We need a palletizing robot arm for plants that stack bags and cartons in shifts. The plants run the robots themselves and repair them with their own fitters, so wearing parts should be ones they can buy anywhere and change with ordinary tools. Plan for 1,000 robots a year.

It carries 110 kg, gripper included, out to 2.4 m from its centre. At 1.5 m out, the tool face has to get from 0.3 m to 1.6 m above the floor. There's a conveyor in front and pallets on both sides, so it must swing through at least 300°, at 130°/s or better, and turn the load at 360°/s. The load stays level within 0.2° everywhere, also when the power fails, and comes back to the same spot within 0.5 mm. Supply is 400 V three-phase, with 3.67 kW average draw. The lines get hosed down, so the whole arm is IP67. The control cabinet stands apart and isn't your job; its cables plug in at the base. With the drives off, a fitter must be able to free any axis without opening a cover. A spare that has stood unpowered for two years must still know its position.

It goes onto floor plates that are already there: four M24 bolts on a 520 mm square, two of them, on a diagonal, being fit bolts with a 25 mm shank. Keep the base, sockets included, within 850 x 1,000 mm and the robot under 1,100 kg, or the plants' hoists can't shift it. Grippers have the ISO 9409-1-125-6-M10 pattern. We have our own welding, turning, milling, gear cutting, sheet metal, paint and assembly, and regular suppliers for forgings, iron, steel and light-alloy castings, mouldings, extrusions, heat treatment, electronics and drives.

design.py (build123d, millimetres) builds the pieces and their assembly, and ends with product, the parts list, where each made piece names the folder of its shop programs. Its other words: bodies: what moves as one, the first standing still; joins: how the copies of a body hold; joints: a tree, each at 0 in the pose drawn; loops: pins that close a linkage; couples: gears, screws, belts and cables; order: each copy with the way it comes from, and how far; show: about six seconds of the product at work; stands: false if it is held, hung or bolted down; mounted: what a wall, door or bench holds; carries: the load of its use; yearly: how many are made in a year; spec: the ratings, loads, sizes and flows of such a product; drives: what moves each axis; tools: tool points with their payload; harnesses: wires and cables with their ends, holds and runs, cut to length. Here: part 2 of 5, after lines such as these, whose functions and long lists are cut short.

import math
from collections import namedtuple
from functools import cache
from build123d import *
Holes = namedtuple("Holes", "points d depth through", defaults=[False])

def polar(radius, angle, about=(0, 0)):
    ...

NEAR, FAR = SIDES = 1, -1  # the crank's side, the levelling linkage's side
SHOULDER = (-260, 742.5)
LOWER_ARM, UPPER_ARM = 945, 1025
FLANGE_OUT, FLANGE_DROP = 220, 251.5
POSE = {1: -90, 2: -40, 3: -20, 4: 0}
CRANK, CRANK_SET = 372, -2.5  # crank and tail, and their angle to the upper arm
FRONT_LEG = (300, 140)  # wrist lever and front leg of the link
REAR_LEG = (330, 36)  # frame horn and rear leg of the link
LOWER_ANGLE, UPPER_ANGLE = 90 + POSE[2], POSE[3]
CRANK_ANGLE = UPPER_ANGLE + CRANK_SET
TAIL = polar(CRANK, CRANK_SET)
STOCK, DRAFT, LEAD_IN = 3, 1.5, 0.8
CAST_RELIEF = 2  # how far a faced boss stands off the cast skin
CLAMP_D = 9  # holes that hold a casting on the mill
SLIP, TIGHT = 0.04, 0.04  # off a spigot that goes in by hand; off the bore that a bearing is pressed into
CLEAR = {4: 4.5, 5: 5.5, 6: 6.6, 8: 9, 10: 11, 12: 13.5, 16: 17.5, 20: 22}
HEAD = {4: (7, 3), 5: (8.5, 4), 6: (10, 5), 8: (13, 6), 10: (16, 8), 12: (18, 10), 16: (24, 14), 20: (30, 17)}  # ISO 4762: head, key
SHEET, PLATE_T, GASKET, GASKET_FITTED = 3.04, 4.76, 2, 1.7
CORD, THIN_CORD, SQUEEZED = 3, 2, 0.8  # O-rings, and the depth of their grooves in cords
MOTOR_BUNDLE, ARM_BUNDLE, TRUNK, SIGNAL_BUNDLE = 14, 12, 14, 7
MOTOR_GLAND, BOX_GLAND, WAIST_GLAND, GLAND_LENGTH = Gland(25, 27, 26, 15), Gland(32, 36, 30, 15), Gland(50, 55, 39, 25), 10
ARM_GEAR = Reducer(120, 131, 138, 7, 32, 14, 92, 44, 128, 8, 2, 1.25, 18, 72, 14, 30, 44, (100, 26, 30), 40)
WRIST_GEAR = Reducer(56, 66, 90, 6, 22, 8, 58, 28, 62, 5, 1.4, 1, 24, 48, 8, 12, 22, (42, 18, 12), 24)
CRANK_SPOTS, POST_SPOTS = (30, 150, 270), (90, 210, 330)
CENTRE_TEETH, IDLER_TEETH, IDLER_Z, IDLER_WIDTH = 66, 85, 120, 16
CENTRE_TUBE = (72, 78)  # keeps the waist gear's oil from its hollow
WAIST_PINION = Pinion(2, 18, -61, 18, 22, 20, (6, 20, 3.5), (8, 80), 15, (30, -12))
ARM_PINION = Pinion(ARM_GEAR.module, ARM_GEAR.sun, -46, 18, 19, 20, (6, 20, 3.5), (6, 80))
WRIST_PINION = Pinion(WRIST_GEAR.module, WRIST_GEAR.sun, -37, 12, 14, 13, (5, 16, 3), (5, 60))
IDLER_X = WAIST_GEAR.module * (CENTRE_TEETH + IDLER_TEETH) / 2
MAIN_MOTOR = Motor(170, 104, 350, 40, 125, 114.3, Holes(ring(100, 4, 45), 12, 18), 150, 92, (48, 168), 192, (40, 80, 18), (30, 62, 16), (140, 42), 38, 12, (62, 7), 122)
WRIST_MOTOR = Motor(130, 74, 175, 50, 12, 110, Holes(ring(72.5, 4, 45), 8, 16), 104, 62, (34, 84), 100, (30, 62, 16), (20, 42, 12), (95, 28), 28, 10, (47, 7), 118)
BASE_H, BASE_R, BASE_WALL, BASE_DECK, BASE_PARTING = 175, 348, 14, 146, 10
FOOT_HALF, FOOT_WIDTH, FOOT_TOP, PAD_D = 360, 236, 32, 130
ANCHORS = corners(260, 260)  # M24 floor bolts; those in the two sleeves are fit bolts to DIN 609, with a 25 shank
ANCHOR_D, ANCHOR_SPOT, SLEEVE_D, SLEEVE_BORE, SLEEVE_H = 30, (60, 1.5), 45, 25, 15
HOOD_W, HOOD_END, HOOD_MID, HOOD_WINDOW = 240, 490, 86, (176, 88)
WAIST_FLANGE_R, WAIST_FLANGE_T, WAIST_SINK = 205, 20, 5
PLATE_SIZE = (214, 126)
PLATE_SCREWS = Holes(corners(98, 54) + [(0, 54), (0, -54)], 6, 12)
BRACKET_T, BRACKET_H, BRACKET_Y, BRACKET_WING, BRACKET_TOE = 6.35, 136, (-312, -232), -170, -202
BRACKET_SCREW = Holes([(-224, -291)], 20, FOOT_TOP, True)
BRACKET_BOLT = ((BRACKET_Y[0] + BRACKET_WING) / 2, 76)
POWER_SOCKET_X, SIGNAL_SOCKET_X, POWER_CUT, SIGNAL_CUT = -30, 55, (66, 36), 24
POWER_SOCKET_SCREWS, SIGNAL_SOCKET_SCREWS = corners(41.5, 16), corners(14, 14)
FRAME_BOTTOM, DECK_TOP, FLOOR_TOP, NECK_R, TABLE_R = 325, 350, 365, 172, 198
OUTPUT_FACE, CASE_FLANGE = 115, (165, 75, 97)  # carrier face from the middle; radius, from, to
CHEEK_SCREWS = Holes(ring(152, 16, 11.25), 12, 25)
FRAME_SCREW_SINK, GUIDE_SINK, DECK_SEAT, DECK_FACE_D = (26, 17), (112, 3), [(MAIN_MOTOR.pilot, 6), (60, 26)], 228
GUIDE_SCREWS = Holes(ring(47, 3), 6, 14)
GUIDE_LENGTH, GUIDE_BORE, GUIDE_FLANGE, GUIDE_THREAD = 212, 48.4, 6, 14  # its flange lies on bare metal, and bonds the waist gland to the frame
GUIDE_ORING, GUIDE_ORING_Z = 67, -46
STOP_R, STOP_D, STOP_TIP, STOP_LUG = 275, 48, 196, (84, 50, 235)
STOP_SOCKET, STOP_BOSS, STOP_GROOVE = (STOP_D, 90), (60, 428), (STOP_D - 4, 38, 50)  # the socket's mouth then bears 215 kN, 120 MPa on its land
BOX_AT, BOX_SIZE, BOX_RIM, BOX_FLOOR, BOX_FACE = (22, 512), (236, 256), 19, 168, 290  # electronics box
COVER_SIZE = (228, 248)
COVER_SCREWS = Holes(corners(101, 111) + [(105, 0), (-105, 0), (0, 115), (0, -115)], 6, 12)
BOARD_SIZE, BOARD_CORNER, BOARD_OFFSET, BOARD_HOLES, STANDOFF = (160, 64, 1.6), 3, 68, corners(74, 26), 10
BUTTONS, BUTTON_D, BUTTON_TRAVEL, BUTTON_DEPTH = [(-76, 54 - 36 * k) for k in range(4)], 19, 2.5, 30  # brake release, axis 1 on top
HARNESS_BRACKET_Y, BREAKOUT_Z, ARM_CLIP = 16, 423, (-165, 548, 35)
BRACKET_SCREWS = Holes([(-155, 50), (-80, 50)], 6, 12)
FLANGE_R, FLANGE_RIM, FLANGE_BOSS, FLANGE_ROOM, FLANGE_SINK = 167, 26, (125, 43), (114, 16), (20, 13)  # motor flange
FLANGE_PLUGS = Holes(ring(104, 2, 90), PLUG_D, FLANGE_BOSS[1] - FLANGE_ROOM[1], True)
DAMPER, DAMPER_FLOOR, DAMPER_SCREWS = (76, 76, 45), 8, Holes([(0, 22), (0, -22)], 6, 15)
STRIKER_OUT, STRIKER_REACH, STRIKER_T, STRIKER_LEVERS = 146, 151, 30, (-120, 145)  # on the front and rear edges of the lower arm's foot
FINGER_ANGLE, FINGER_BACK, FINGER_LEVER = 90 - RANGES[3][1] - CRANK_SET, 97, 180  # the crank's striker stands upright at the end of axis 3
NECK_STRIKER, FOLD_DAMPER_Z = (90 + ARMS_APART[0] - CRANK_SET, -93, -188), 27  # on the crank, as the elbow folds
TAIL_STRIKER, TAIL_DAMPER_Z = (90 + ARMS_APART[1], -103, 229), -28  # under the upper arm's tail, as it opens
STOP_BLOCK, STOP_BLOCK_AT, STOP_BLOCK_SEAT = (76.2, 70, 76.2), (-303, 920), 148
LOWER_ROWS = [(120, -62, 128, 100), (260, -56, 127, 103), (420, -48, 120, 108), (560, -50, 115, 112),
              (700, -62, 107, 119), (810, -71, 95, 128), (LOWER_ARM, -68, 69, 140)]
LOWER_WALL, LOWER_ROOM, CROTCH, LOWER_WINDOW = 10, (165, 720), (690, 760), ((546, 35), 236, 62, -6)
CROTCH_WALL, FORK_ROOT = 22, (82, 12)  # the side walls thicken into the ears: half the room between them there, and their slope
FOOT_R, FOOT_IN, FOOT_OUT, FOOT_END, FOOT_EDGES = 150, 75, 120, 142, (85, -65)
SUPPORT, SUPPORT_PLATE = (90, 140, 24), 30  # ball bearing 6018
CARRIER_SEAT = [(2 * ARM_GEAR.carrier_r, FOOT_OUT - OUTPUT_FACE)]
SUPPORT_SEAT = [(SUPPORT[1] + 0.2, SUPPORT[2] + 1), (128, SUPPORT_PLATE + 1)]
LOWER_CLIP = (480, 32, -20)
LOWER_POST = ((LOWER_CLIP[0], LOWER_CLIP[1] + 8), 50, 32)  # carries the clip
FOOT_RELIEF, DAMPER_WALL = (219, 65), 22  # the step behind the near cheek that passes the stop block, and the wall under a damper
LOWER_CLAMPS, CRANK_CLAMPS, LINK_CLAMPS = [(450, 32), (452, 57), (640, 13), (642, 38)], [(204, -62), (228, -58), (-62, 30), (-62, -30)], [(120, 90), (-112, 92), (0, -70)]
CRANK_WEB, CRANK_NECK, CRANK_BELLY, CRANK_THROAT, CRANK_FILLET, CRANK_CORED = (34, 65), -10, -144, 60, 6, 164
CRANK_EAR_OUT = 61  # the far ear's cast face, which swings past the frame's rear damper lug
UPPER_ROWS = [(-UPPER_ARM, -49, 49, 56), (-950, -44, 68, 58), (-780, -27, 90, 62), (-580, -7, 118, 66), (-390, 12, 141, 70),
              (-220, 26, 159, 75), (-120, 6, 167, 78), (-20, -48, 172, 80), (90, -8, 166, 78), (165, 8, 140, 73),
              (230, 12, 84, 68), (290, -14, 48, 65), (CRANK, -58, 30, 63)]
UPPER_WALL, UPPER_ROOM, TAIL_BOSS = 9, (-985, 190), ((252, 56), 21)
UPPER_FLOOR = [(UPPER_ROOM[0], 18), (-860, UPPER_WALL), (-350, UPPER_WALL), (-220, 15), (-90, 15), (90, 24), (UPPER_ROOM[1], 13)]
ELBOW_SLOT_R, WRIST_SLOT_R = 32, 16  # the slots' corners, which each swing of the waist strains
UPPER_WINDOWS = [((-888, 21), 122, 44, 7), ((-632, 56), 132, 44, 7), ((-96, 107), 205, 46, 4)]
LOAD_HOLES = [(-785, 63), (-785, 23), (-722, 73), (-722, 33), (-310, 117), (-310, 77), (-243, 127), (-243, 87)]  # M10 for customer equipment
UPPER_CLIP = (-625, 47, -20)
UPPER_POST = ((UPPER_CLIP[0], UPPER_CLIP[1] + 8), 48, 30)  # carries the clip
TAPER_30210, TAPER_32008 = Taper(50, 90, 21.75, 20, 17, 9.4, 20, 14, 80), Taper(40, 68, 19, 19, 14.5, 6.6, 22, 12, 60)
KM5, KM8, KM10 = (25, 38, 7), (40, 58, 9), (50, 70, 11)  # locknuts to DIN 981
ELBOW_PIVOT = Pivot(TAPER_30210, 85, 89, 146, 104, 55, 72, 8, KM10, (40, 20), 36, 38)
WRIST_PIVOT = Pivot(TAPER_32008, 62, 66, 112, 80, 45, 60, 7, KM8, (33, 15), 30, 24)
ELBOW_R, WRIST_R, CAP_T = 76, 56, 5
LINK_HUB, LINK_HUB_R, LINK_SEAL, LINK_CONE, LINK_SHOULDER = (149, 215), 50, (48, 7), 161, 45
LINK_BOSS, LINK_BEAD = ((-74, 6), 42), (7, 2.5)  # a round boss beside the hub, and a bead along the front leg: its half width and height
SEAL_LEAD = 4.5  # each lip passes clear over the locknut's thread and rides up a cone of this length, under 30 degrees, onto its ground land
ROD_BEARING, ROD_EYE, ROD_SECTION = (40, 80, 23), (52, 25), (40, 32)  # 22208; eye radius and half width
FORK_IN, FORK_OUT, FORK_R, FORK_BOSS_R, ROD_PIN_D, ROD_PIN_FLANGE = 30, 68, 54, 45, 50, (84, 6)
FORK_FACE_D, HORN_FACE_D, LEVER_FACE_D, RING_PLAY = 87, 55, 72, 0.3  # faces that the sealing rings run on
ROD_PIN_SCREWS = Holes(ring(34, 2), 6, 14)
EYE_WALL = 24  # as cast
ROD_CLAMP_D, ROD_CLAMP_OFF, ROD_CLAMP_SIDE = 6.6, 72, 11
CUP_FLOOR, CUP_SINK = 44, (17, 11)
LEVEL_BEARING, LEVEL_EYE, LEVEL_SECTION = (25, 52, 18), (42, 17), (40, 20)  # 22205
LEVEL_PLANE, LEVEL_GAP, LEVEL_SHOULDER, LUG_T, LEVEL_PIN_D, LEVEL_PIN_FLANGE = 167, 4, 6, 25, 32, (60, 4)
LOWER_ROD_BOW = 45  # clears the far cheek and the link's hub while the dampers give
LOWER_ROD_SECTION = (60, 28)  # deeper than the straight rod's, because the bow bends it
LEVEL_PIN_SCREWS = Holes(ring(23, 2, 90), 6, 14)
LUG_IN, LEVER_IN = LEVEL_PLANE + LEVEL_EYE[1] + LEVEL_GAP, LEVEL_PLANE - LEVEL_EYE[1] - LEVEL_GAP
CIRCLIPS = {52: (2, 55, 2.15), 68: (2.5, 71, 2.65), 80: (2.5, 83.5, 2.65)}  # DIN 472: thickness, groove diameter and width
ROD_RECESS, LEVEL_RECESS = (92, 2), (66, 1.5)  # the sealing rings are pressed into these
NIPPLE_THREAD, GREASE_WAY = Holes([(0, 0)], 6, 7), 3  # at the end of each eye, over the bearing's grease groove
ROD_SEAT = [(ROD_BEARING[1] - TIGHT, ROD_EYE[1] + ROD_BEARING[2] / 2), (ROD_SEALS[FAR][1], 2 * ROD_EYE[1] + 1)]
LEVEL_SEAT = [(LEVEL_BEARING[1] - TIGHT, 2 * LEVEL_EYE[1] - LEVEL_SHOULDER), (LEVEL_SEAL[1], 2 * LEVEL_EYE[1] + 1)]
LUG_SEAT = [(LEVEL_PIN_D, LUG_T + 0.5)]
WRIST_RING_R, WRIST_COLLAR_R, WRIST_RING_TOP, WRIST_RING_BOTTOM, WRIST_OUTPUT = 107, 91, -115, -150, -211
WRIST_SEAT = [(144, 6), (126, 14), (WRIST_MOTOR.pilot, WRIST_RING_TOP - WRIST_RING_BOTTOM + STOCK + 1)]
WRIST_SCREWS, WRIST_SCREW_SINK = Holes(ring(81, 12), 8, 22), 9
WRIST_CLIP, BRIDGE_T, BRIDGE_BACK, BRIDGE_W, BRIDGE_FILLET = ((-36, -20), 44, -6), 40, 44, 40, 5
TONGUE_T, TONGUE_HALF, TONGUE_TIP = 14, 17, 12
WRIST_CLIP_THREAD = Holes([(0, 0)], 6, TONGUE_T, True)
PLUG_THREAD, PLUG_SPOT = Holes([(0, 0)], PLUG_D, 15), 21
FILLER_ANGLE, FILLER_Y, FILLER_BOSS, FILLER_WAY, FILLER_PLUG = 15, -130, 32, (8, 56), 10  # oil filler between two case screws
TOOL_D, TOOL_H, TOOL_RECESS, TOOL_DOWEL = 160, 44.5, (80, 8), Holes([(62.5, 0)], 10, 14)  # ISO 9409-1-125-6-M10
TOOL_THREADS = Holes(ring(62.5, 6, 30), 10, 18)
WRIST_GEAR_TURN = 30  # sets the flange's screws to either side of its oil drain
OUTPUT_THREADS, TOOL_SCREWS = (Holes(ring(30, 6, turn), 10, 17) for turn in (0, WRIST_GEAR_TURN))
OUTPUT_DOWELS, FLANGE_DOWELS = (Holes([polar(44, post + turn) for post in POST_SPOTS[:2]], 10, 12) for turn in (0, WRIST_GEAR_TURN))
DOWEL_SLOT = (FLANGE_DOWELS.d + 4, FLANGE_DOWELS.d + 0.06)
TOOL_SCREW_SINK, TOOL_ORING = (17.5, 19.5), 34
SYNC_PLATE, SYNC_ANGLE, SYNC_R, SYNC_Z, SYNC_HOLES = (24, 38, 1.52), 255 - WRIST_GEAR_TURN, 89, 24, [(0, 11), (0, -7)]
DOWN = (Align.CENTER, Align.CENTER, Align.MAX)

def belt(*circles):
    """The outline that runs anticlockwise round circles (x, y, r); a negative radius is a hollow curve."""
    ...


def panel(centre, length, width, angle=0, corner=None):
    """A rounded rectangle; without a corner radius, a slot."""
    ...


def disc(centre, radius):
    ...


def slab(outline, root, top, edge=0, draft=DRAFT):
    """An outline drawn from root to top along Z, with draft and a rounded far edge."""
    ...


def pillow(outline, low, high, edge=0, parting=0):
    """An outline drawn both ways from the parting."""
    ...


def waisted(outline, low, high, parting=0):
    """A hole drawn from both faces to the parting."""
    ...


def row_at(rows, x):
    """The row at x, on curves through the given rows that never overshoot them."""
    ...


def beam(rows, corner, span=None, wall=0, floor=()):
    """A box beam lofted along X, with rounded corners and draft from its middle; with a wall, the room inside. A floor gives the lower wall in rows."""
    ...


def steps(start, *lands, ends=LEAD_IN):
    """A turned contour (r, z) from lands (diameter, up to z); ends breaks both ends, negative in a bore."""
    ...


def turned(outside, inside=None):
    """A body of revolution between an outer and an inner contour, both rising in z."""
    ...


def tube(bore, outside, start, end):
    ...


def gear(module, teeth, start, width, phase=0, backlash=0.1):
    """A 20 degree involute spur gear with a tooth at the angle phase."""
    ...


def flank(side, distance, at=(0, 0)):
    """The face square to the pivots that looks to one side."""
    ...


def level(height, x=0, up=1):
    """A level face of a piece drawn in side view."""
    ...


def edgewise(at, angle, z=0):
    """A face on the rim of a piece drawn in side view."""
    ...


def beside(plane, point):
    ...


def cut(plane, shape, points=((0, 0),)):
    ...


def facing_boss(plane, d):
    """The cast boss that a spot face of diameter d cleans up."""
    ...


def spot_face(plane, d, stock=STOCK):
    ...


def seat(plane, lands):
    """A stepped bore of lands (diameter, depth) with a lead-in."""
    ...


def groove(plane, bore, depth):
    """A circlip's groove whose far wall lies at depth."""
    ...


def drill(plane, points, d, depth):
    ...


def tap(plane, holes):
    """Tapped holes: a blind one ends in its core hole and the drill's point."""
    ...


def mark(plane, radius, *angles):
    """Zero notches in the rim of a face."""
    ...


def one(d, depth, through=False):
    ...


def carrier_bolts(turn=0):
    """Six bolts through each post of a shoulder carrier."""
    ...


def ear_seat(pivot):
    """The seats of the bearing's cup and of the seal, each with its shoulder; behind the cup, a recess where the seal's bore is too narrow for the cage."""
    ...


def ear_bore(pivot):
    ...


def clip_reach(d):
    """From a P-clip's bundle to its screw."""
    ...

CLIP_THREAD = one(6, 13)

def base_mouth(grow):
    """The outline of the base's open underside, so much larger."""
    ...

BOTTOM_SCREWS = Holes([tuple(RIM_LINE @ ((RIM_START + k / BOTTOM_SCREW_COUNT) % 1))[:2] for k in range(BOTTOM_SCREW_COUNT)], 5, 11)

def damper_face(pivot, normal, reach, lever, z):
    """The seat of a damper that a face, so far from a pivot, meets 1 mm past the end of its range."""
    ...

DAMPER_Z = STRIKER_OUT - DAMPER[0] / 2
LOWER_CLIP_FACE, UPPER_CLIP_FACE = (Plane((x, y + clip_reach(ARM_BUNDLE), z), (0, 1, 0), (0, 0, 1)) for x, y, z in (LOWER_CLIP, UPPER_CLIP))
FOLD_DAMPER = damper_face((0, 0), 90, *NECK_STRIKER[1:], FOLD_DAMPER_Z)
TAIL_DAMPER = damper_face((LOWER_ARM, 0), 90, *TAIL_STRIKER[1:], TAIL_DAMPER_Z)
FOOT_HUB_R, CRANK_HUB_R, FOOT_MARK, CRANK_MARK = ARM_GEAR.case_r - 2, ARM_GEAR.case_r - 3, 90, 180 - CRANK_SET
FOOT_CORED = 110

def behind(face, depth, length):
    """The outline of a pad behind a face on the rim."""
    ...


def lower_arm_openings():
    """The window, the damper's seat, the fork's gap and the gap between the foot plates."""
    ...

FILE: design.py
@cache
def lower_arm_room():
    """The hollow of the beam with its openings and the cable ways at both ends."""
    with BuildPart() as room:
        add(beam(LOWER_ROWS, 26, LOWER_ROOM, LOWER_WALL))
        for face in (FOLD_DAMPER, TAIL_DAMPER):
            extrude(behind(face.offset(LOWER_WALL), DAMPER_WALL + LOWER_WALL, DAMPER[1] + 2 * DAMPER_WALL), ELBOW_PIVOT.face, both=True, mode=Mode.SUBTRACT)
        add(slab(disc((0, 0), FOOT_RELIEF[0] + LOWER_WALL), FOOT_OUT, FOOT_RELIEF[1] - LOWER_WALL, 6 + LOWER_WALL), mode=Mode.SUBTRACT)
        split(bisect_by=edgewise((CROTCH[0] - CROTCH_WALL, 110), 21), keep=Keep.BOTTOM)
        for side in SIDES:
            split(bisect_by=Plane((CROTCH[0], 0, side * FORK_ROOT[0]), z_dir=(math.tan(math.radians(FORK_ROOT[1])), 0, side)), keep=Keep.BOTTOM)
        add(slab(panel(*LOWER_POST, 90), -125, LOWER_CLIP[2], 3), mode=Mode.SUBTRACT)
        add(lower_arm_openings())
        add(pillow(panel((730, 15), 150, 102, corner=20), -42, 42, 14))
        add(slab(panel((150, 32), 110, 124, corner=16), 0, -FOOT_IN + 8, 10))
    return room.part


@cache
def lower_arm_body():
    spread = (FOOT_EDGES[0] - FOOT_EDGES[1]) / 2
    toe = (*polar(240, FOOT_EDGES[0] - spread), FOOT_R - 240 * math.cos(math.radians(spread)))
    with BuildPart() as arm:
        add(beam(LOWER_ROWS, 26))
        split(bisect_by=Plane((FOOT_END + 3, 0, 0), z_dir=(1, 0, -math.tan(math.radians(DRAFT)))))
        add(slab(disc((0, 0), FOOT_RELIEF[0] + 1), FOOT_OUT, FOOT_RELIEF[1], 6), mode=Mode.SUBTRACT)
        add(slab(belt((0, 0, FOOT_R), toe), -FOOT_IN, -FOOT_OUT + 6, 10))
        add(slab(disc((0, 0), FOOT_HUB_R), -FOOT_OUT + 10, -FOOT_OUT - STOCK))
        for edge, lever in zip(FOOT_EDGES, STRIKER_LEVERS):
            add(slab(panel(polar(lever, edge + 90, polar(STRIKER_REACH - STRIKER_T / 2, edge)), STRIKER_T, DAMPER[1] + 6, edge, 7), -FOOT_IN, -STRIKER_OUT, 3))
        add(slab(belt((0, 0, 84), (175, 12, 68), (175, 44, 76), (20, 108, 64), (-18, 26, 98)), 0, SUPPORT_PLATE - 4, 6))
        add(slab(disc((0, 0), 80), 10, SUPPORT_PLATE + STOCK))
        add(slab(disc((0, 0), SUPPORT_SEAT[1][0] / 2 - STOCK), SUPPORT_PLATE + STOCK, 0), mode=Mode.SUBTRACT)
        add(slab(disc((0, 0), FOOT_CORED / 2 + 2), -FOOT_OUT - STOCK, -FOOT_IN), mode=Mode.SUBTRACT)
        add(slab(behind(FOLD_DAMPER.offset(20), 20, DAMPER[1] + 12), FOLD_DAMPER_Z - DAMPER[0] / 2 - 6, FOOT_OUT, draft=0), mode=Mode.SUBTRACT)
        add(slab(behind(TAIL_DAMPER.offset(4), 16, DAMPER[1] + 4), *(TAIL_DAMPER_Z + side * (DAMPER[0] / 2 + 2) for side in SIDES), draft=0))
        add(pillow(disc((LOWER_ARM, 0), ELBOW_R), -ELBOW_PIVOT.face - STOCK, ELBOW_PIVOT.face + STOCK, 16))
        for side in SIDES:
            add(slab(disc((LOWER_ARM, 0), ear_bore(ELBOW_PIVOT) / 2 - STOCK), side * (ELBOW_PIVOT.face + STOCK), side * ELBOW_PIVOT.boss), mode=Mode.SUBTRACT)
    return arm.part


def make_lower_arm():
    with BuildPart() as arm:
        add(lower_arm_body())
        add(lower_arm_room(), mode=Mode.SUBTRACT)
        drill(Plane.XY.offset(-FOOT_IN), LOWER_CLAMPS, CLAMP_D, 50)
        spot_face(flank(FAR, FOOT_OUT), 2 * ARM_GEAR.case_r)
        seat(flank(FAR, FOOT_OUT), CARRIER_SEAT)
        tap(Plane.XY.offset(-FOOT_IN), carrier_bolts(LOWER_ANGLE))
        spot_face(flank(NEAR, SUPPORT_PLATE), 170)
        seat(flank(NEAR, SUPPORT_PLATE), SUPPORT_SEAT)
        for side in SIDES:
            spot_face(flank(side, ELBOW_PIVOT.face, (LOWER_ARM, 0)), 2 * ELBOW_R)
            seat(flank(side, ELBOW_PIVOT.face, (LOWER_ARM, 0)), ear_seat(ELBOW_PIVOT))
        tap(LOWER_CLIP_FACE, CLIP_THREAD)
        for face in (FOLD_DAMPER, TAIL_DAMPER):
            tap(face, DAMPER_SCREWS)
        mark(flank(FAR, FOOT_OUT), FOOT_HUB_R, FOOT_MARK)
    return arm.part


def fork_faces(at):
    return [flank(-side, -FORK_IN, at) for side in SIDES]


def fork_features(at):
    """The bore for a rear rod pin, with its flange seat on the far ear."""
    far = flank(FAR, FORK_OUT, at)
    for face in fork_faces(at):
        spot_face(face, FORK_FACE_D)
    spot_face(far, 2 * FORK_R + 4)
    seat(far, [(ROD_PIN_D, 2 * FORK_OUT + 1)])
    tap(far, ROD_PIN_SCREWS)


JOURNAL_D = SUPPORT[0] + TIGHT / 2
JOURNAL = SUPPORT_PLATE - SUPPORT_SEAT[0][1], SUPPORT_PLATE - 0.5  # tip and shoulder
CRANK_BOLTS = carrier_bolts(CRANK_ANGLE)._replace(depth=31, through=False)
BLOCK_REACH = STOP_BLOCK_AT[0] + STOP_BLOCK[0] / 2 - SHOULDER[0]
FINGER_FRONT = damper_face((0, 0), FINGER_ANGLE - 90, BLOCK_REACH, FINGER_LEVER, CRANK_WEB[1])
CRANK_DAMPER = beside(Plane(FINGER_FRONT.location * Rot(0, DRAFT, 0)), (DAMPER_Z - CRANK_WEB[1], 0))


def finger():
    """The outline of the crank's striker, which reaches past the reducer's case."""
    front, back, root, tip = -BLOCK_REACH - DAMPER[2] - 1, -FINGER_BACK, 80, FINGER_LEVER + DAMPER[1] / 2 + 4
    return Rot(0, 0, FINGER_ANGLE) * panel(((root + tip) / 2, (front + back) / 2), tip - root, front - back, corner=5)


def crank_slot():
    return slab(belt((CRANK, 0, ROD_EYE[0] + 10), (425, -60, 20), (425, 80, 20), (247, 41, 26)), FORK_IN + CAST_RELIEF, -FORK_IN - CAST_RELIEF, 4)


def on_flat(flat, along, radius):
    """The circle that touches a flat so far from its middle: from within, or with a negative radius from without."""
    normal, reach, lever = flat
    return *polar(lever + along, normal + 90, polar(reach - radius, normal)), radius


@cache
def crank_casting():
    low, parting = CRANK_WEB
    neck = belt((0, 0, 60), (176, CRANK_BELLY + 40, 40), (250, -36, 80), (CRANK, 0, FORK_R - 3),
                on_flat(NECK_STRIKER, -DAMPER[1] / 2, 30), on_flat(NECK_STRIKER, DAMPER[1] / 2, -CRANK_THROAT))
    beyond_hub = (disc((270, -40), 230) - disc((0, 0), CRANK_HUB_R) - finger()).faces().sort_by(SortBy.AREA)[-1]
    with BuildPart() as crank:
        add(pillow(neck, CRANK_NECK, parting + 2 * CRANK_FILLET, CRANK_FILLET, parting))
        add(slab(offset(beyond_hub, 0.6, kind=Kind.INTERSECTION, mode=Mode.PRIVATE).face(), parting + 3 * CRANK_FILLET, parting, CRANK_FILLET), mode=Mode.SUBTRACT)
        add(turned([(172, CRANK_NECK - 1), (160, CRANK_NECK + 3), (126, low - 4), (112, low)]), mode=Mode.SUBTRACT)
        add(slab(belt((0, 0, 56), (CRANK_HUB_R - 83, 0, 86)), parting, low, 4))
        add(slab(disc((0, 0), CRANK_HUB_R), parting, FOOT_OUT + STOCK, 3))
        add(pillow(finger(), low + 10, STRIKER_OUT, 2, parting) - slab(disc((0, 0), ARM_GEAR.case_r + 5), STRIKER_OUT, OUTPUT_FACE))
        add(slab(belt((CRANK, 0, FORK_R), (284, -40, 44)), parting, -CRANK_EAR_OUT, 8))
        add(slab(disc((CRANK, 0), FORK_BOSS_R), -FORK_IN, -FORK_OUT - STOCK))
        add(slab(disc((CRANK, 0), FORK_BOSS_R), parting, FORK_OUT))
        add(slab(disc((0, 0), SUPPORT[0] / 2 + 8), parting, JOURNAL[0] - STOCK))
        add(waisted(disc((0, 0), 32), 0, parting + 16, parting), mode=Mode.SUBTRACT)
        add(slab(disc((0, 0), CRANK_CORED / 2), FOOT_OUT + STOCK, parting + 14, 8), mode=Mode.SUBTRACT)
        add(crank_slot(), mode=Mode.SUBTRACT)
        add([facing_boss(face, FORK_FACE_D) for face in fork_faces((CRANK, 0))])
    return crank.part


def make_crank():
    tip, shoulder = JOURNAL
    with BuildPart() as crank:
        add(crank_casting())
        spot_face(flank(NEAR, FOOT_OUT), 2 * ARM_GEAR.case_r)
        seat(flank(NEAR, FOOT_OUT), CARRIER_SEAT)
        tap(flank(NEAR, OUTPUT_FACE), CRANK_BOLTS)
        tap(CRANK_DAMPER, DAMPER_SCREWS)
        mark(flank(NEAR, FOOT_OUT), CRANK_HUB_R - 1, CRANK_MARK)
        drill(flank(NEAR, CRANK_WEB[1] + 14), CRANK_CLAMPS, CLAMP_D, CRANK_WEB[1] + 15 - CRANK_NECK)
        with Locations((0, 0, shoulder)):
            Cylinder(SUPPORT[0] / 2 + 15, shoulder, align=DOWN, mode=Mode.SUBTRACT)
        add(turned(steps(tip, (JOURNAL_D, shoulder + 2))) & crank_casting())
        fork_features((CRANK, 0))
    return crank.part


# ---- Upper arm

UPPER_PIVOTS = [((0, 0), ELBOW_PIVOT, ELBOW_R + 2), ((-UPPER_ARM, 0), WRIST_PIVOT, WRIST_R - 1)]
SHAFT_THREADS = [(flank(side, p.boss - p.pilot[1], at), one(p.thread, p.boss - p.pilot[1] - p.inner, True)) for at, p, _ in UPPER_PIVOTS for side in SIDES]
LOAD_THREAD = one(10, 18, True)


def load_face(side, at):
    return flank(side, round(row_at(UPPER_ROWS, at[0])[3]) + 3, at)


@cache
def upper_arm_openings():
    """Three windows, and the cable slots across both pivots."""
    return [*(slab(panel(*window), 40, 105) for window in UPPER_WINDOWS),
            pillow(belt((-171, 45, 38), (-171, -90, 38), (64, -90, 38), (64, 45, 38)), -ELBOW_PIVOT.inner, ELBOW_PIVOT.inner, ELBOW_SLOT_R),
            pillow(belt((-1090, 85, 20), (-1090, -70, 20), (-1015, -70, 20), (-980, 0, 20), (-965, 85, 20)), -WRIST_PIVOT.inner, WRIST_PIVOT.inner, WRIST_SLOT_R)]


@cache
def upper_arm_room():
    with BuildPart() as room:
        add(beam(UPPER_ROWS, 20, UPPER_ROOM, UPPER_WALL, UPPER_FLOOR))
        for at, pivot, radius in UPPER_PIVOTS:
            for side in SIDES:
                add(slab(disc(at, radius - 22), side * pivot.boss, side * pivot.inner, 4), mode=Mode.SUBTRACT)
        add(slab(panel(*UPPER_POST, 90), -75, UPPER_CLIP[2], 3), mode=Mode.SUBTRACT)
        add(upper_arm_openings())
    return room.part


def tail_slot():
    half = FORK_IN + CAST_RELIEF
    gap = pillow(belt((338, 75, 16), (296, -14, 16), (292, -90, 16), (440, -90, 16), (440, 70, 16)), -half, half, 5)
    return gap - [facing_boss(face, FORK_FACE_D) for face in fork_faces(TAIL)]


@cache
def upper_arm_body():
    with BuildPart() as arm:
        add(beam(UPPER_ROWS, 20))
        for at, pivot, radius in UPPER_PIVOTS:
            add(pillow(disc(at, radius), -pivot.boss - STOCK, pivot.boss + STOCK, 6))
        add(pillow(disc(TAIL, FORK_R), -FORK_OUT - STOCK, FORK_OUT, 6))
        add(pillow(belt(*(on_flat(TAIL_STRIKER, -side * DAMPER[1] / 2, 12) for side in SIDES), (262, 26, 10)), *(TAIL_DAMPER_Z - side * DAMPER[0] / 2 for side in SIDES), 2))
        add(pillow(disc(*TAIL_BOSS), -FORK_OUT - 4, FORK_OUT + 4, 6))
        add([load_face(side, at) * slab(disc((0, 0), 17), -8, 0, draft=30) for side in SIDES for at in LOAD_HOLES])
    return arm.part


def make_upper_arm():
    with BuildPart() as arm:
        add(upper_arm_body())
        add([upper_arm_room(), tail_slot()], mode=Mode.SUBTRACT)
        for side in SIDES:
            for at, pivot, radius in UPPER_PIVOTS:
                face = flank(side, pivot.boss, at)
                spot_face(face, 2 * radius + 2)
                seat(face, [pivot.pilot, (pivot.thread, pivot.boss - pivot.inner + 1)])
        drill(flank(NEAR, ELBOW_PIVOT.boss), LOAD_HOLES, LOAD_THREAD.d, 2 * ELBOW_PIVOT.boss)
        fork_features(TAIL)
        tap(UPPER_CLIP_FACE, CLIP_THREAD)
    return arm.part


# ---- Rods and elbow link

Rod = namedtuple("Rod", "length eye section lands bearing recess open_sides ring_sides bow", defaults=[0])
REAR_ROD = Rod(LOWER_ARM, ROD_EYE, ROD_SECTION, ROD_SEAT, ROD_BEARING, ROD_RECESS, (NEAR, NEAR), (SIDES, SIDES))
LOWER_ROD = Rod(LOWER_ARM, LEVEL_EYE, LOWER_ROD_SECTION, LEVEL_SEAT, LEVEL_BEARING, LEVEL_RECESS, (NEAR, NEAR), ([FAR], [FAR]), LOWER_ROD_BOW)
UPPER_ROD = Rod(UPPER_ARM, LEVEL_EYE, LEVEL_SECTION, LEVEL_SEAT, LEVEL_BEARING, LEVEL_RECESS, (FAR, NEAR), ([NEAR], [FAR]))


def rod_casting(r):
    (radius, half), (depth, width), blend = r.eye, r.section, 300
    web, off = radius - 3, depth / 2 + blend - r.bow
    neck = math.sqrt((web + blend) ** 2 - off ** 2) + 3
    under = (off - depth, blend) if r.bow else (-off, -blend)
    outline = belt((0, 0, web), (neck, *under), (r.length - neck, *under), (r.length, 0, web), (r.length - neck, off, -blend), (neck, off, -blend))
    with BuildPart() as rod:
        add(pillow(outline, -width / 2, width / 2, 5))
        with Locations((0, 0), (r.length, 0)):
            add(pillow(disc((0, 0), radius), -half - STOCK, half + STOCK, 2 * STOCK))
            add(waisted(disc((0, 0), radius - EYE_WALL), -half - STOCK, half + STOCK), mode=Mode.SUBTRACT)
    return rod.part


def rod_clamps(r):
    return [(x, side * ROD_CLAMP_SIDE - r.bow / 2) for x in (ROD_CLAMP_OFF, r.length - ROD_CLAMP_OFF) for side in SIDES]


def nipple_faces(r):
    return [edgewise((-r.eye[0], 0), 180), edgewise((r.length + r.eye[0], 0), 0)]


def rod(r):
    radius, half = r.eye
    with BuildPart() as body:
        add(rod_casting(r))
        drill(flank(NEAR, r.section[1] / 2), rod_clamps(r), ROD_CLAMP_D, r.section[1])
        for x, open_side, ring_sides in zip((0, r.length), r.open_sides, r.ring_sides):
            for side in SIDES:
                spot_face(flank(side, half, (x, 0)), 2 * radius + 4)
            seat(flank(open_side, half, (x, 0)), r.lands)
            groove(flank(open_side, half, (x, 0)), r.bearing[1], r.lands[0][1] - r.bearing[2])
            for side in ring_sides:
                drill(flank(side, half, (x, 0)), [(0, 0)], *r.recess)
                seat(flank(side, half - r.recess[1], (x, 0)), [(r.lands[side != open_side][0], 2)])
        for face in nipple_faces(r):
            tap(face, NIPPLE_THREAD)
            drill(face, NIPPLE_THREAD.points, GREASE_WAY, radius - r.bearing[1] / 2 + 1)
    return body.part


def make_rear_rod():
    return rod(REAR_ROD)


def make_lower_levelling_rod():
    return rod(LOWER_ROD)


def make_upper_levelling_rod():
    return rod(UPPER_ROD)


LINK_PARTING, LINK_HALF = -LUG_IN - 12, 11.5  # the rods pull beside the web and bend it
LINK_TIPS = [polar(*REAR_LEG), polar(*FRONT_LEG)]
LINK_SEAT = [(TAPER_32008.outside - TIGHT, LINK_HUB[1] - LINK_HUB[0] + 0.5)]
LINK_CLIP = LINK_CONE + TAPER_32008.width


@cache
def link_casting():
    rear, front = LINK_TIPS
    with BuildPart() as link:
        add(pillow(belt((0, 0, 90), (166, -4, -60), (*rear, 38), (20, 560, -360), (*front, 38), (-163, 10, -60)), LINK_PARTING - LINK_HALF, LINK_PARTING + LINK_HALF, 5, LINK_PARTING))
        add(waisted(belt((2, 104, 22), (120, 148, 12), (-100, 148, 12)), LINK_PARTING - LINK_HALF - 1, LINK_PARTING + LINK_HALF + 1, LINK_PARTING), mode=Mode.SUBTRACT)
        raised = (disc(*LINK_BOSS) + belt((-96, 34, LINK_BEAD[0]), (-212, 142, LINK_BEAD[0]))).face()
        add(pillow(raised, *(LINK_PARTING - side * (LINK_HALF + LINK_BEAD[1]) for side in SIDES), 2, LINK_PARTING))
        for tip in LINK_TIPS:
            add(pillow(disc(tip, LEVEL_EYE[0]), -LUG_IN - LUG_T - STOCK, STOCK - LUG_IN, 2, LINK_PARTING))
        add(pillow(disc((0, 0), LINK_HUB_R), -LINK_HUB[1] - STOCK, -LINK_HUB[0], 3, LINK_PARTING))
        add(waisted(disc((0, 0), TAPER_32008.outside / 2 - STOCK), -LINK_HUB[1] - STOCK, -LINK_HUB[0], LINK_PARTING), mode=Mode.SUBTRACT)
    return link.part

def make_elbow_link():
    hub = flank(FAR, LINK_HUB[1])
    with BuildPart() as link:
        add(link_casting())
        drill(Plane.XY.offset(-LUG_IN), LINK_CLAMPS, CLAMP_D, LUG_T)
        spot_face(hub, 104)
        seat(hub, LINK_SEAT)
        seat(flank(NEAR, -LINK_HUB[0]), [(LINK_SEAT[0][0], 2)])
        groove(hub, TAPER_32008.outside, LINK_HUB[1] - LINK_CLIP)
        for tip in LINK_TIPS:
            lug = flank(FAR, LUG_IN + LUG_T, tip)
            for face in (lug, flank(NEAR, -LUG_IN, tip)):
                spot_face(face, 2 * LEVEL_EYE[0] + 4)
            seat(lug, LUG_SEAT)
            tap(lug, LEVEL_PIN_SCREWS)
    return link.part


# ---- Wrist housing

LEVER_FACE = flank(NEAR, LUG_T - LEVER_IN, polar(*FRONT_LEG))
LEVER_HOLES = Holes([(34, -50), (2, -72)], 8, LUG_T + STOCK, True)  # M8 for customer equipment
RING_FACES = level(WRIST_RING_BOTTOM, -FLANGE_OUT, -1), level(WRIST_RING_TOP, -FLANGE_OUT)
FILLER_FACE = Plane(level(FILLER_Y, -FLANGE_OUT).location * edgewise(polar(WRIST_RING_R + 1, FILLER_ANGLE), FILLER_ANGLE).location)
LEVER_BACK = flank(FAR, LEVER_IN, polar(*FRONT_LEG))
WRIST_CLIP_FACE = edgewise(WRIST_CLIP[0], WRIST_CLIP[1] + 90, WRIST_CLIP[2] + clip_reach(ARM_BUNDLE))
WRIST_CORED, MOTOR_SPOT = WRIST_MOTOR.pilot - 3 * STOCK, (176, 39)


@cache
def wrist_casting():
    inner, outer = WRIST_PIVOT.ear, WRIST_PIVOT.face
    low, high = WRIST_RING_BOTTOM - STOCK, WRIST_RING_TOP + STOCK
    with BuildPart() as wrist:
        add(slab(belt((0, 0, WRIST_R - 3), (-222, -64, -52), (-236, -129, 10), (-118, -118, 20), (14, -36, 18)), inner, outer - 12, 5))
        add(slab(belt((-212, -130, 10), (-116, -122, 19), (8, -46, 12), (-124, -92, -28)), inner, outer - 4, 4))
        add(slab(disc((0, 0), WRIST_R), inner, outer + STOCK, 10))
        add(slab(disc((0, 0), ear_bore(WRIST_PIVOT) / 2 - STOCK), outer + STOCK, inner), mode=Mode.SUBTRACT)
        add(slab(behind(beside(WRIST_CLIP_FACE, (0, -BRIDGE_BACK)), BRIDGE_T, BRIDGE_W), 0, inner + 2, draft=0))
        fillet(wrist.edges(Select.NEW), BRIDGE_FILLET)
        add(slab(behind(beside(WRIST_CLIP_FACE, (0, (TONGUE_TIP - BRIDGE_BACK) / 2)), TONGUE_T, TONGUE_TIP + BRIDGE_BACK), 0, TONGUE_HALF, draft=0))
        mirror(about=Plane.XY)
        rim = [(WRIST_COLLAR_R, low), (WRIST_COLLAR_R + 1, low + 11), (WRIST_RING_R, low + 14), (WRIST_RING_R, high - 9), (WRIST_RING_R - 8, high)]
        add(level(0, -FLANGE_OUT) * turned(rim, [(WRIST_CORED / 2, low), (WRIST_CORED / 2, high)]))
        add(FILLER_FACE * turned(steps(-20, (FILLER_BOSS, 0))))
        # The lever's root runs along the far ear up to its boss
        lever = belt((*polar(*FRONT_LEG), 45), (-338, 120, -80), (-330, -30, -94), (-260, -124, 18), (-130, -124, 18), (-62, -62, 20), (-82, 0, 20))
        add([slab(lever, LUG_T + STOCK - LEVER_IN, -LEVER_IN, 5), facing_boss(LEVER_BACK, LEVER_FACE_D)])
        add(slab(belt((-258, -128, 11), (-132, -124, 15), (-62, -62, 15), (-80, -24, 15), (-205, -72, -44)), -inner - 4, LUG_T - LEVER_IN, draft=0))
    return wrist.part


def make_wrist_housing():
    under, top = RING_FACES
    with BuildPart() as wrist:
        add(wrist_casting())
        spot_face(under, 2 * WRIST_RING_R)
        seat(under, WRIST_SEAT)
        tap(under, WRIST_SCREWS)
        spot_face(top, *MOTOR_SPOT)
        seat(top, [(WRIST_MOTOR.pilot, 2)])
        tap(top, WRIST_MOTOR.screws)
        tap(FILLER_FACE, PLUG_THREAD)
        drill(FILLER_FACE, PLUG_THREAD.points, *FILLER_WAY)
        for side in SIDES:
            spot_face(flank(side, WRIST_PIVOT.face), 2 * WRIST_R + 2)
            seat(flank(side, WRIST_PIVOT.face), ear_seat(WRIST_PIVOT))
        spot_face(LEVER_FACE, LEVEL_PIN_FLANGE[0] + 4)
        spot_face(LEVER_BACK, LEVER_FACE_D)
        seat(LEVER_FACE, LUG_SEAT)
        tap(LEVER_FACE, LEVEL_PIN_SCREWS)
        tap(LEVER_FACE.offset(STOCK), LEVER_HOLES)
        tap(WRIST_CLIP_FACE, WRIST_CLIP_THREAD)
    return wrist.part


# ---- Turned pieces; each contour is (outside, inside)

RELIEF = 4  # width of a thread's relief groove
SHAFT_SOCKET = (19.2, 18)  # for the 19 mm key by which a stub shaft is tightened, and held against its locknut
SOCKET_HOLE = (19.5, SHAFT_SOCKET[1] + 3)


def nut_end(nut, back):
    """A bearing seat that ends in a relief and the thread of its locknut."""
    d, _, height = nut
    return [(d + 0.01, back - RELIEF + 1), (d - 2.4, back + 1), (d, back + height + 1)]


def lip_lead(contour, d, rise=LEAD_IN, length=1.5 * LEAD_IN):
    """The contour with a cone where the land of this diameter enters a seal's lip."""
    k = max(k for k, (r, _) in enumerate(contour) if r == d / 2)
    r, z = contour[k]
    return [*contour[:k], (r, z - length), (r - rise, z), *contour[k + 1:]]


def stub_contour(pivot, *beyond):
    pilot = pivot.boss - pivot.pilot[1] + 1
    contour = steps(pivot.inner + 1, (pivot.thread, pilot - RELIEF), (pivot.thread - 3, pilot), (pivot.pilot[0] - SLIP, pivot.boss), (pivot.land, pivot.cup),
                    *nut_end(pivot.nut, pivot.cup + pivot.bearing.width), *beyond)
    return [(r, z - SEAL_LEAD * ((2 * r, z) == (pivot.land, pivot.cup))) for r, z in contour], None


LINK_BACK = LINK_CLIP + CIRCLIPS[TAPER_32008.outside][0] + TAPER_32008.width
ELBOW_SHAFT, WRIST_SHAFT = stub_contour(ELBOW_PIVOT), stub_contour(WRIST_PIVOT)
LINK_SHAFT = stub_contour(ELBOW_PIVOT, (LINK_SEAL[0], LINK_CONE), *nut_end(KM8, LINK_BACK))
LINK_SHAFT = lip_lead(LINK_SHAFT[0], LINK_SEAL[0], (LINK_SEAL[0] - LINK_SHOULDER) / 2, SEAL_LEAD), None
ROD_PIN = steps(-FORK_OUT - ROD_PIN_FLANGE[1], (ROD_PIN_FLANGE[0], -FORK_OUT), (ROD_PIN_D - SLIP, -ROD_BEARING[2] / 2), (ROD_BEARING[0], CUP_FLOOR - 4))
ROD_PIN = lip_lead(ROD_PIN, ROD_PIN_D - SLIP), None
ROD_PIN_THREAD = one(10, 22)
ROD_CUP = (steps(ROD_BEARING[2] / 2, (ROD_PIN_D - SLIP, FORK_OUT)),
           steps(ROD_BEARING[2] / 2, (ROD_BEARING[0] + 2 * SLIP, CUP_FLOOR), (CLEAR[10], FORK_OUT - CUP_SINK[1]), (CUP_SINK[0], FORK_OUT), ends=-LEAD_IN))
LEVEL_SHANK = LUG_T + LEVEL_GAP + LEVEL_SHOULDER
LEVEL_PIN = steps(-LEVEL_PIN_FLANGE[1], (LEVEL_PIN_FLANGE[0], 0), (LEVEL_PIN_D - SLIP, LEVEL_SHANK), *nut_end(KM5, LEVEL_SHANK + LEVEL_BEARING[2]))
LEVEL_PIN = lip_lead(LEVEL_PIN, LEVEL_PIN_D - SLIP), None
# The sealing rings shield the lip seals, and keep the rods from rolling on their bearings
ROD_RING, LEVEL_RING = ((steps(-sunk, (d + 0.1, gap - RING_PLAY), ends=0.5), steps(-sunk, (pin + 0.5, gap - RING_PLAY), ends=-0.5))
                        for (d, sunk), pin, gap in ((ROD_RECESS, ROD_PIN_D, FORK_IN - ROD_EYE[1]), (LEVEL_RECESS, LEVEL_PIN_D, LEVEL_GAP)))
STOP_PIN = steps(STOP_TIP - FRAME_BOTTOM, (STOP_D - 2 * SLIP, STOP_GROOVE[1]), STOP_GROOVE[::2], (STOP_D - 2 * SLIP, STOP_SOCKET[1]), ends=1.5), None
GUIDE_SLEEVE = steps(0, (SLEEVE_D + 2 * TIGHT, SLEEVE_H)), steps(0, (SLEEVE_BORE, SLEEVE_H), ends=-LEAD_IN)
GUIDE_D, GUIDE_GROOVE = CENTRE_TUBE[0] - 0.3, CENTRE_TUBE[0] - 2 * SQUEEZED * CORD
CABLE_GUIDE = (steps(GUIDE_FLANGE - GUIDE_LENGTH, (GUIDE_D, GUIDE_ORING_Z - 2), (GUIDE_GROOVE, GUIDE_ORING_Z + 2), (GUIDE_D, 0), (GUIDE_SINK[0] - 2, GUIDE_FLANGE)),
               [*steps(GUIDE_FLANGE - GUIDE_LENGTH, (GUIDE_BORE, GUIDE_FLANGE - GUIDE_THREAD), ends=-6)[:2],
                *steps(GUIDE_FLANGE - GUIDE_LENGTH, (GUIDE_BORE, GUIDE_FLANGE - GUIDE_THREAD), (WAIST_GLAND.thread, GUIDE_FLANGE), ends=-LEAD_IN)[2:]])
FLANGE_SPIGOT = 4
MOTOR_FLANGE = ([*steps(-FLANGE_SPIGOT, (2 * ARM_GEAR.race_r - 2 * SLIP, 0), (2 * FLANGE_R, FLANGE_RIM)), (FLANGE_BOSS[0] + 6, FLANGE_RIM), FLANGE_BOSS],
                steps(-FLANGE_SPIGOT, (2 * FLANGE_ROOM[0], FLANGE_ROOM[1]), (MAIN_MOTOR.pilot, FLANGE_BOSS[1]), ends=-LEAD_IN))
TOOL_SEAT = FLANGE_DROP + WRIST_OUTPUT
TOOL_ORING_SEAT = TOOL_SEAT - SQUEEZED * THIN_CORD
TOOL_FLANGE = (steps(0, (TOOL_D, TOOL_H), ends=1.5),
               [(0, 0), (0, 18), (16, 18), *steps(18, (32, TOOL_ORING_SEAT), (TOOL_ORING + 2 * THIN_CORD, TOOL_SEAT), (2 * WRIST_GEAR.carrier_r, TOOL_H), ends=-LEAD_IN)[2:]])
TOOL_FACE = Plane((0, 0, 0), (1, 0, 0), (0, 0, -1))
TOOL_MARK = SYNC_ANGLE + WRIST_GEAR_TURN + POSE[4]
TOOL_PLUG_FACE = Plane((4 - TOOL_D / 2, 0, 23), (0, 1, 0), (-1, 0, 0))
TOOL_DRAIN = (8, 66)
DOWEL_SLOT_FLOORS = [Plane((*at, TOOL_SEAT - FLANGE_DOWELS.depth - 1), (*at, 0), (0, 0, 1)) for at in FLANGE_DOWELS.points]


def stub_shaft(contour):
    with BuildPart() as shaft:
        add(socketed(contour[0], *SHAFT_SOCKET))
        drill(Plane.XY.offset(contour[0][-1][1]), [(0, 0)], *SOCKET_HOLE)
    return shaft.part


def make_elbow_shaft():
    return stub_shaft(ELBOW_SHAFT)


def make_link_shaft():
    return stub_shaft(LINK_SHAFT)


def make_wrist_shaft():
    return stub_shaft(WRIST_SHAFT)


def make_rod_pin():
    with BuildPart() as pin:
        add(turned(*ROD_PIN))
        drill(Plane.XY.offset(-FORK_OUT), ROD_PIN_SCREWS.points, CLEAR[6], ROD_PIN_FLANGE[1])
        tap(Plane.XY.offset(ROD_PIN[0][-1][1]), ROD_PIN_THREAD)
    return pin.part


def make_rod_cup():
    return turned(*ROD_CUP)


def make_levelling_pin():
    with BuildPart() as pin:
        add(turned(*LEVEL_PIN))
        drill(Plane.XY, LEVEL_PIN_SCREWS.points, CLEAR[6], LEVEL_PIN_FLANGE[1])
    return pin.part


def make_rod_sealing_ring():
    return turned(*ROD_RING)


def make_levelling_sealing_ring():
    return turned(*LEVEL_RING)


def make_stop_pin():
    return turned(*STOP_PIN)


def make_guide_sleeve():
    return turned(*GUIDE_SLEEVE)


def make_cable_guide():
    with BuildPart() as guide:
        add(turned(*CABLE_GUIDE))
        drill(Plane.XY.offset(GUIDE_FLANGE), GUIDE_SCREWS.points, CLEAR[6], GUIDE_FLANGE)
    return guide.part


def make_motor_flange():
    rim, boss = Plane.XY.offset(FLANGE_RIM), Plane.XY.offset(FLANGE_BOSS[1])
    with BuildPart() as flange:
        add(turned(*MOTOR_FLANGE))
        drill(rim, CHEEK_SCREWS.points, CLEAR[12], FLANGE_RIM)
        drill(rim, CHEEK_SCREWS.points, *FLANGE_SINK)
        tap(boss, MAIN_MOTOR.screws)
        tap(boss, FLANGE_PLUGS)
    return flange.part


def make_tool_flange():
    with BuildPart() as flange:
        add(turned(*TOOL_FLANGE))
        seat(TOOL_FACE, [TOOL_RECESS])
        tap(TOOL_FACE, TOOL_THREADS)
        drill(TOOL_FACE, *TOOL_DOWEL[:3])
        drill(TOOL_FACE, TOOL_SCREWS.points, CLEAR[10], TOOL_H)
        drill(TOOL_FACE, TOOL_SCREWS.points, *TOOL_SCREW_SINK)
        with BuildSketch(*DOWEL_SLOT_FLOORS):
            SlotOverall(*DOWEL_SLOT)
        extrude(amount=FLANGE_DOWELS.depth + 2, mode=Mode.SUBTRACT)
        mark(Plane.XY.offset(TOOL_H), TOOL_D / 2, TOOL_MARK)
        spot_face(TOOL_PLUG_FACE, PLUG_SPOT, 4)
        tap(TOOL_PLUG_FACE, PLUG_THREAD)
        drill(TOOL_PLUG_FACE, PLUG_THREAD.points, *TOOL_DRAIN)
    return flange.part


def pinion_contour(p):
    top, hole = p.tip + p.width, CLEAR[p.screw[0]]
    lands = [(p.module * (p.teeth + 2), top), *([p.neck] if p.neck else []), (p.shank, p.reach)]
    outside = [(lands[0][0] / 2, p.tip), *steps(p.tip, *lands)[2:]]
    return outside, steps(p.tip, *([(HEAD[p.screw[0]][0] + 1, p.tip + p.sunk)] if p.sunk else []), (hole, p.reach), ends=0)


def keyway_floor(p):
    return Plane((p.shank / 2 - p.key[2], 0, p.reach - 4 - p.key[1] / 2), (0, 0, 1), (1, 0, 0))


def pinion(p):
    outside, inside = pinion_contour(p)
    with BuildPart() as body:
        add(gear(p.module, p.teeth, p.tip, p.width))
        add(turned(outside[2:]))
        add(turned(inside), mode=Mode.SUBTRACT)
        with BuildSketch(keyway_floor(p)):
            SlotOverall(p.key[1], p.key[0])
        extrude(amount=p.key[0], mode=Mode.SUBTRACT)
    return body.part


def make_waist_pinion():
    return pinion(WAIST_PINION)


def make_arm_pinion():
    return pinion(ARM_PINION)


def make_wrist_pinion():
    return pinion(WRIST_PINION)


# ---- Sheet pieces and boards

Angle = namedtuple("Angle", "thickness radius span foot upright foot_holes upright_holes")
FOOT_BRACKET = Angle(BRACKET_T, 8, (-BRACKET_Y[1], -BRACKET_Y[0]), FOOT_HALF + BRACKET_TOE,
                     [(-BRACKET_Y[0], BRACKET_H), (-BRACKET_WING, BRACKET_H), (-BRACKET_WING, 19), (-BRACKET_Y[1], 19)],
                     [((-y, x + FOOT_HALF), d) for (x, y), d in ((BRACKET_SCREW.points[0], CLEAR[20]), (ANCHORS[2], ANCHOR_D))],
                     [((-BRACKET_BOLT[0], BRACKET_BOLT[1]), CLEAR[16])])
ARM_CLIP_SCREW = polar(clip_reach(ARM_BUNDLE), ARM_CLIP[2], (ARM_CLIP[0], ARM_CLIP[1] - FLOOR_TOP))
HARNESS_BRACKET = Angle(BRACKET_T, 8, (-172, -64), 50, [(-64, 70), (-112, 70), (-136, 206), (-172, 206)],
                        [((x, y - HARNESS_BRACKET_Y), CLEAR[6]) for x, y in BRACKET_SCREWS.points], [(ARM_CLIP_SCREW, 6)])
CONNECTOR_OUTLINE, COVER_OUTLINE = (PLATE_SIZE, 10, PLATE_SCREWS.points, CLEAR[6]), (COVER_SIZE, 20, COVER_SCREWS.points, CLEAR[6])
BOX_WINDOW = [size - 2 * BOX_RIM - 4 for size in BOX_SIZE]
SOCKET_THREADS = [(POWER_SOCKET_X + x, y) for x, y in POWER_SOCKET_SCREWS] + [(SIGNAL_SOCKET_X + x, y) for x, y in SIGNAL_SOCKET_SCREWS]


def plate_outline(points, holes):
    with BuildSketch() as outline:
        Polygon(*points, align=None)
        for at, d in holes:
            with Locations(at):
                Circle(d / 2, mode=Mode.SUBTRACT)
    return outline.face()


def bent_angle(a):
    """A foot along +Y and an upright along +Z, with their outer corner on the X axis."""
    knee = a.thickness + a.radius
    with BuildPart() as bracket:
        with BuildSketch(Plane.YZ.offset(a.span[0])):
            with Locations((knee, knee)):
                Circle(knee)
                Circle(a.radius, mode=Mode.SUBTRACT)
            Rectangle(knee, knee, align=Align.MIN, mode=Mode.INTERSECT)
        extrude(amount=a.span[1] - a.span[0])
        foot = [(a.span[1], a.foot), (a.span[0], a.foot)]
        for plane, outline, holes in ((Plane.XY, foot, a.foot_holes), (Plane.XZ.offset(-a.thickness), a.upright, a.upright_holes)):
            extrude(plane * plate_outline([(a.span[0], knee), (a.span[1], knee), *outline], holes), a.thickness, dir=plane.z_dir)
    return bracket.part


def make_foot_bracket():
    return bent_angle(FOOT_BRACKET)


def make_harness_bracket():
    return bent_angle(HARNESS_BRACKET)


def plate(thickness, size, corner, points, hole, window=None):
    with BuildPart() as sheet:
        with BuildSketch():
            RectangleRounded(*size, corner)
            with Locations(*points):
                Circle(hole / 2, mode=Mode.SUBTRACT)
            if window:
                RectangleRounded(*window, corner, mode=Mode.SUBTRACT)
        extrude(amount=thickness)
    return sheet.part


def make_connector_plate():
    with BuildPart() as cover:
        add(plate(PLATE_T, *CONNECTOR_OUTLINE))
        with BuildSketch():
            with Locations((POWER_SOCKET_X, 0)):
                RectangleRounded(*POWER_CUT, 2)  # bulkhead housing, size 10 B
            with Locations((SIGNAL_SOCKET_X, 0)):
                Circle(SIGNAL_CUT / 2)  # M23 flange socket
            with Locations(*SOCKET_THREADS):
                Circle(2)
        extrude(amount=PLATE_T, mode=Mode.SUBTRACT)
    return cover.part


def bottom_sheet(thickness, window=False):
    with BuildPart() as sheet:
        with BuildSketch():
            add(base_mouth(BASE_WALL))
            if window:
                add(base_mouth(0), mode=Mode.SUBTRACT)
            with Locations(*BOTTOM_SCREWS.points):
                Circle(CLEAR[BOTTOM_SCREWS.d] / 2, mode=Mode.SUBTRACT)
        extrude(amount=thickness)
    return sheet.part


def make_bottom_plate():
    return bottom_sheet(SHEET)


def make_bottom_gasket():
    return bottom_sheet(GASKET, window=True)


def make_connector_gasket():
    return plate(GASKET, *CONNECTOR_OUTLINE, HOOD_WINDOW)


def make_box_cover():
    with BuildPart() as cover:
        add(plate(SHEET, *COVER_OUTLINE))
        drill(Plane.XY.offset(SHEET), BUTTONS, BUTTON_D + 0.2, SHEET)
    return cover.part


def make_box_gasket():
    return plate(GASKET, *COVER_OUTLINE, BOX_WINDOW)


def make_calibration_plate():
    with BuildPart() as pointer:
        add(plate(SYNC_PLATE[2], SYNC_PLATE[:2], 2, SYNC_HOLES, CLEAR[4]))
        mark(Plane.XY.offset(SYNC_PLATE[2]), SYNC_PLATE[1] / 2, 270)
    return pointer.part


def make_measurement_board():
    return plate(BOARD_SIZE[2], BOARD_SIZE[:2], BOARD_CORNER, BOARD_HOLES, 4.3)


def make_brake_board():
    return plate(BOARD_SIZE[2], BOARD_SIZE[:2], BOARD_CORNER, BOARD_HOLES, 4.3)


# ---- Bought reducers

RUN = 0.05  # running clearance inside bought units
LIP, SMALL_LIP = 1.2, 0.4  # how far the free lip of an oil seal stands inside its shaft
# The carrier screws' heads lie in the oil: their threads are sealed, and an O-ring lies on each side of their circle
CARRIER_WASHER, CARRIER_HOLE, CARRIER_ORINGS = (13, 20, 0, 2), 13, (172, 220)
CASE_ORING, WAIST_ORING, INPUT_ORING, WRIST_ORING = 272, 326, 70, 135
WAIST_TOP = Plane.XY.offset(FRAME_BOTTOM - BASE_H + WAIST_SINK)
WAIST_PLUGS = [edgewise(polar(172, 274.5), 274.5, 38), Plane((IDLER_X, -124, IDLER_Z + 8), z_dir=(0, -1, 0))]  # the drain, between two pins, and the filler
WAIST_SPIGOT, UPPER_SEAL_Z, TUBE_ORINGS_Z, OIL_WAYS = 5, 95, (14, 155), Holes([polar(124, angle) for angle in CRANK_SPOTS], 12, 40)
WAIST_RIBS, WAIST_MARK = 12, 255
WRIST_CASE_TOP = WRIST_RING_BOTTOM - WRIST_OUTPUT
SYNC_FACE = Plane((*polar(SYNC_R, SYNC_ANGLE), SYNC_Z), (*polar(1, SYNC_ANGLE + 90), 0), (*polar(1, SYNC_ANGLE), 0))


def crank_spots(g):
    return [polar(g.module * (g.sun + g.planet) / 2, angle) for angle in CRANK_SPOTS]


def disc_room(g):
    """Where the carrier's two plates end, with the discs between them."""
    return g.plate, g.plate + 2 * g.disc + 6


def race_width(g):
    return min(16, g.plate - g.seal - 6)


def o_ring_groove(plane, bore, cord=CORD):
    cut(plane, tube(bore - cord / 3, bore + 7 * cord / 3, -SQUEEZED * cord, 1))


def pin_ring(g, outside):
    low, high = disc_room(g)
    with BuildPart() as case:
        add(turned(outside, steps(outside[0][1], (2 * g.race_r, low + 1), (2 * g.pin_r, high - 1), (2 * g.race_r, outside[-1][1]), ends=0)))
        with BuildSketch(Plane.XY.offset(low + 1)), PolarLocations(g.pin_r, g.pins):
            Circle(g.pin_d / 2)
        extrude(amount=high - low - 2)
    return case.part
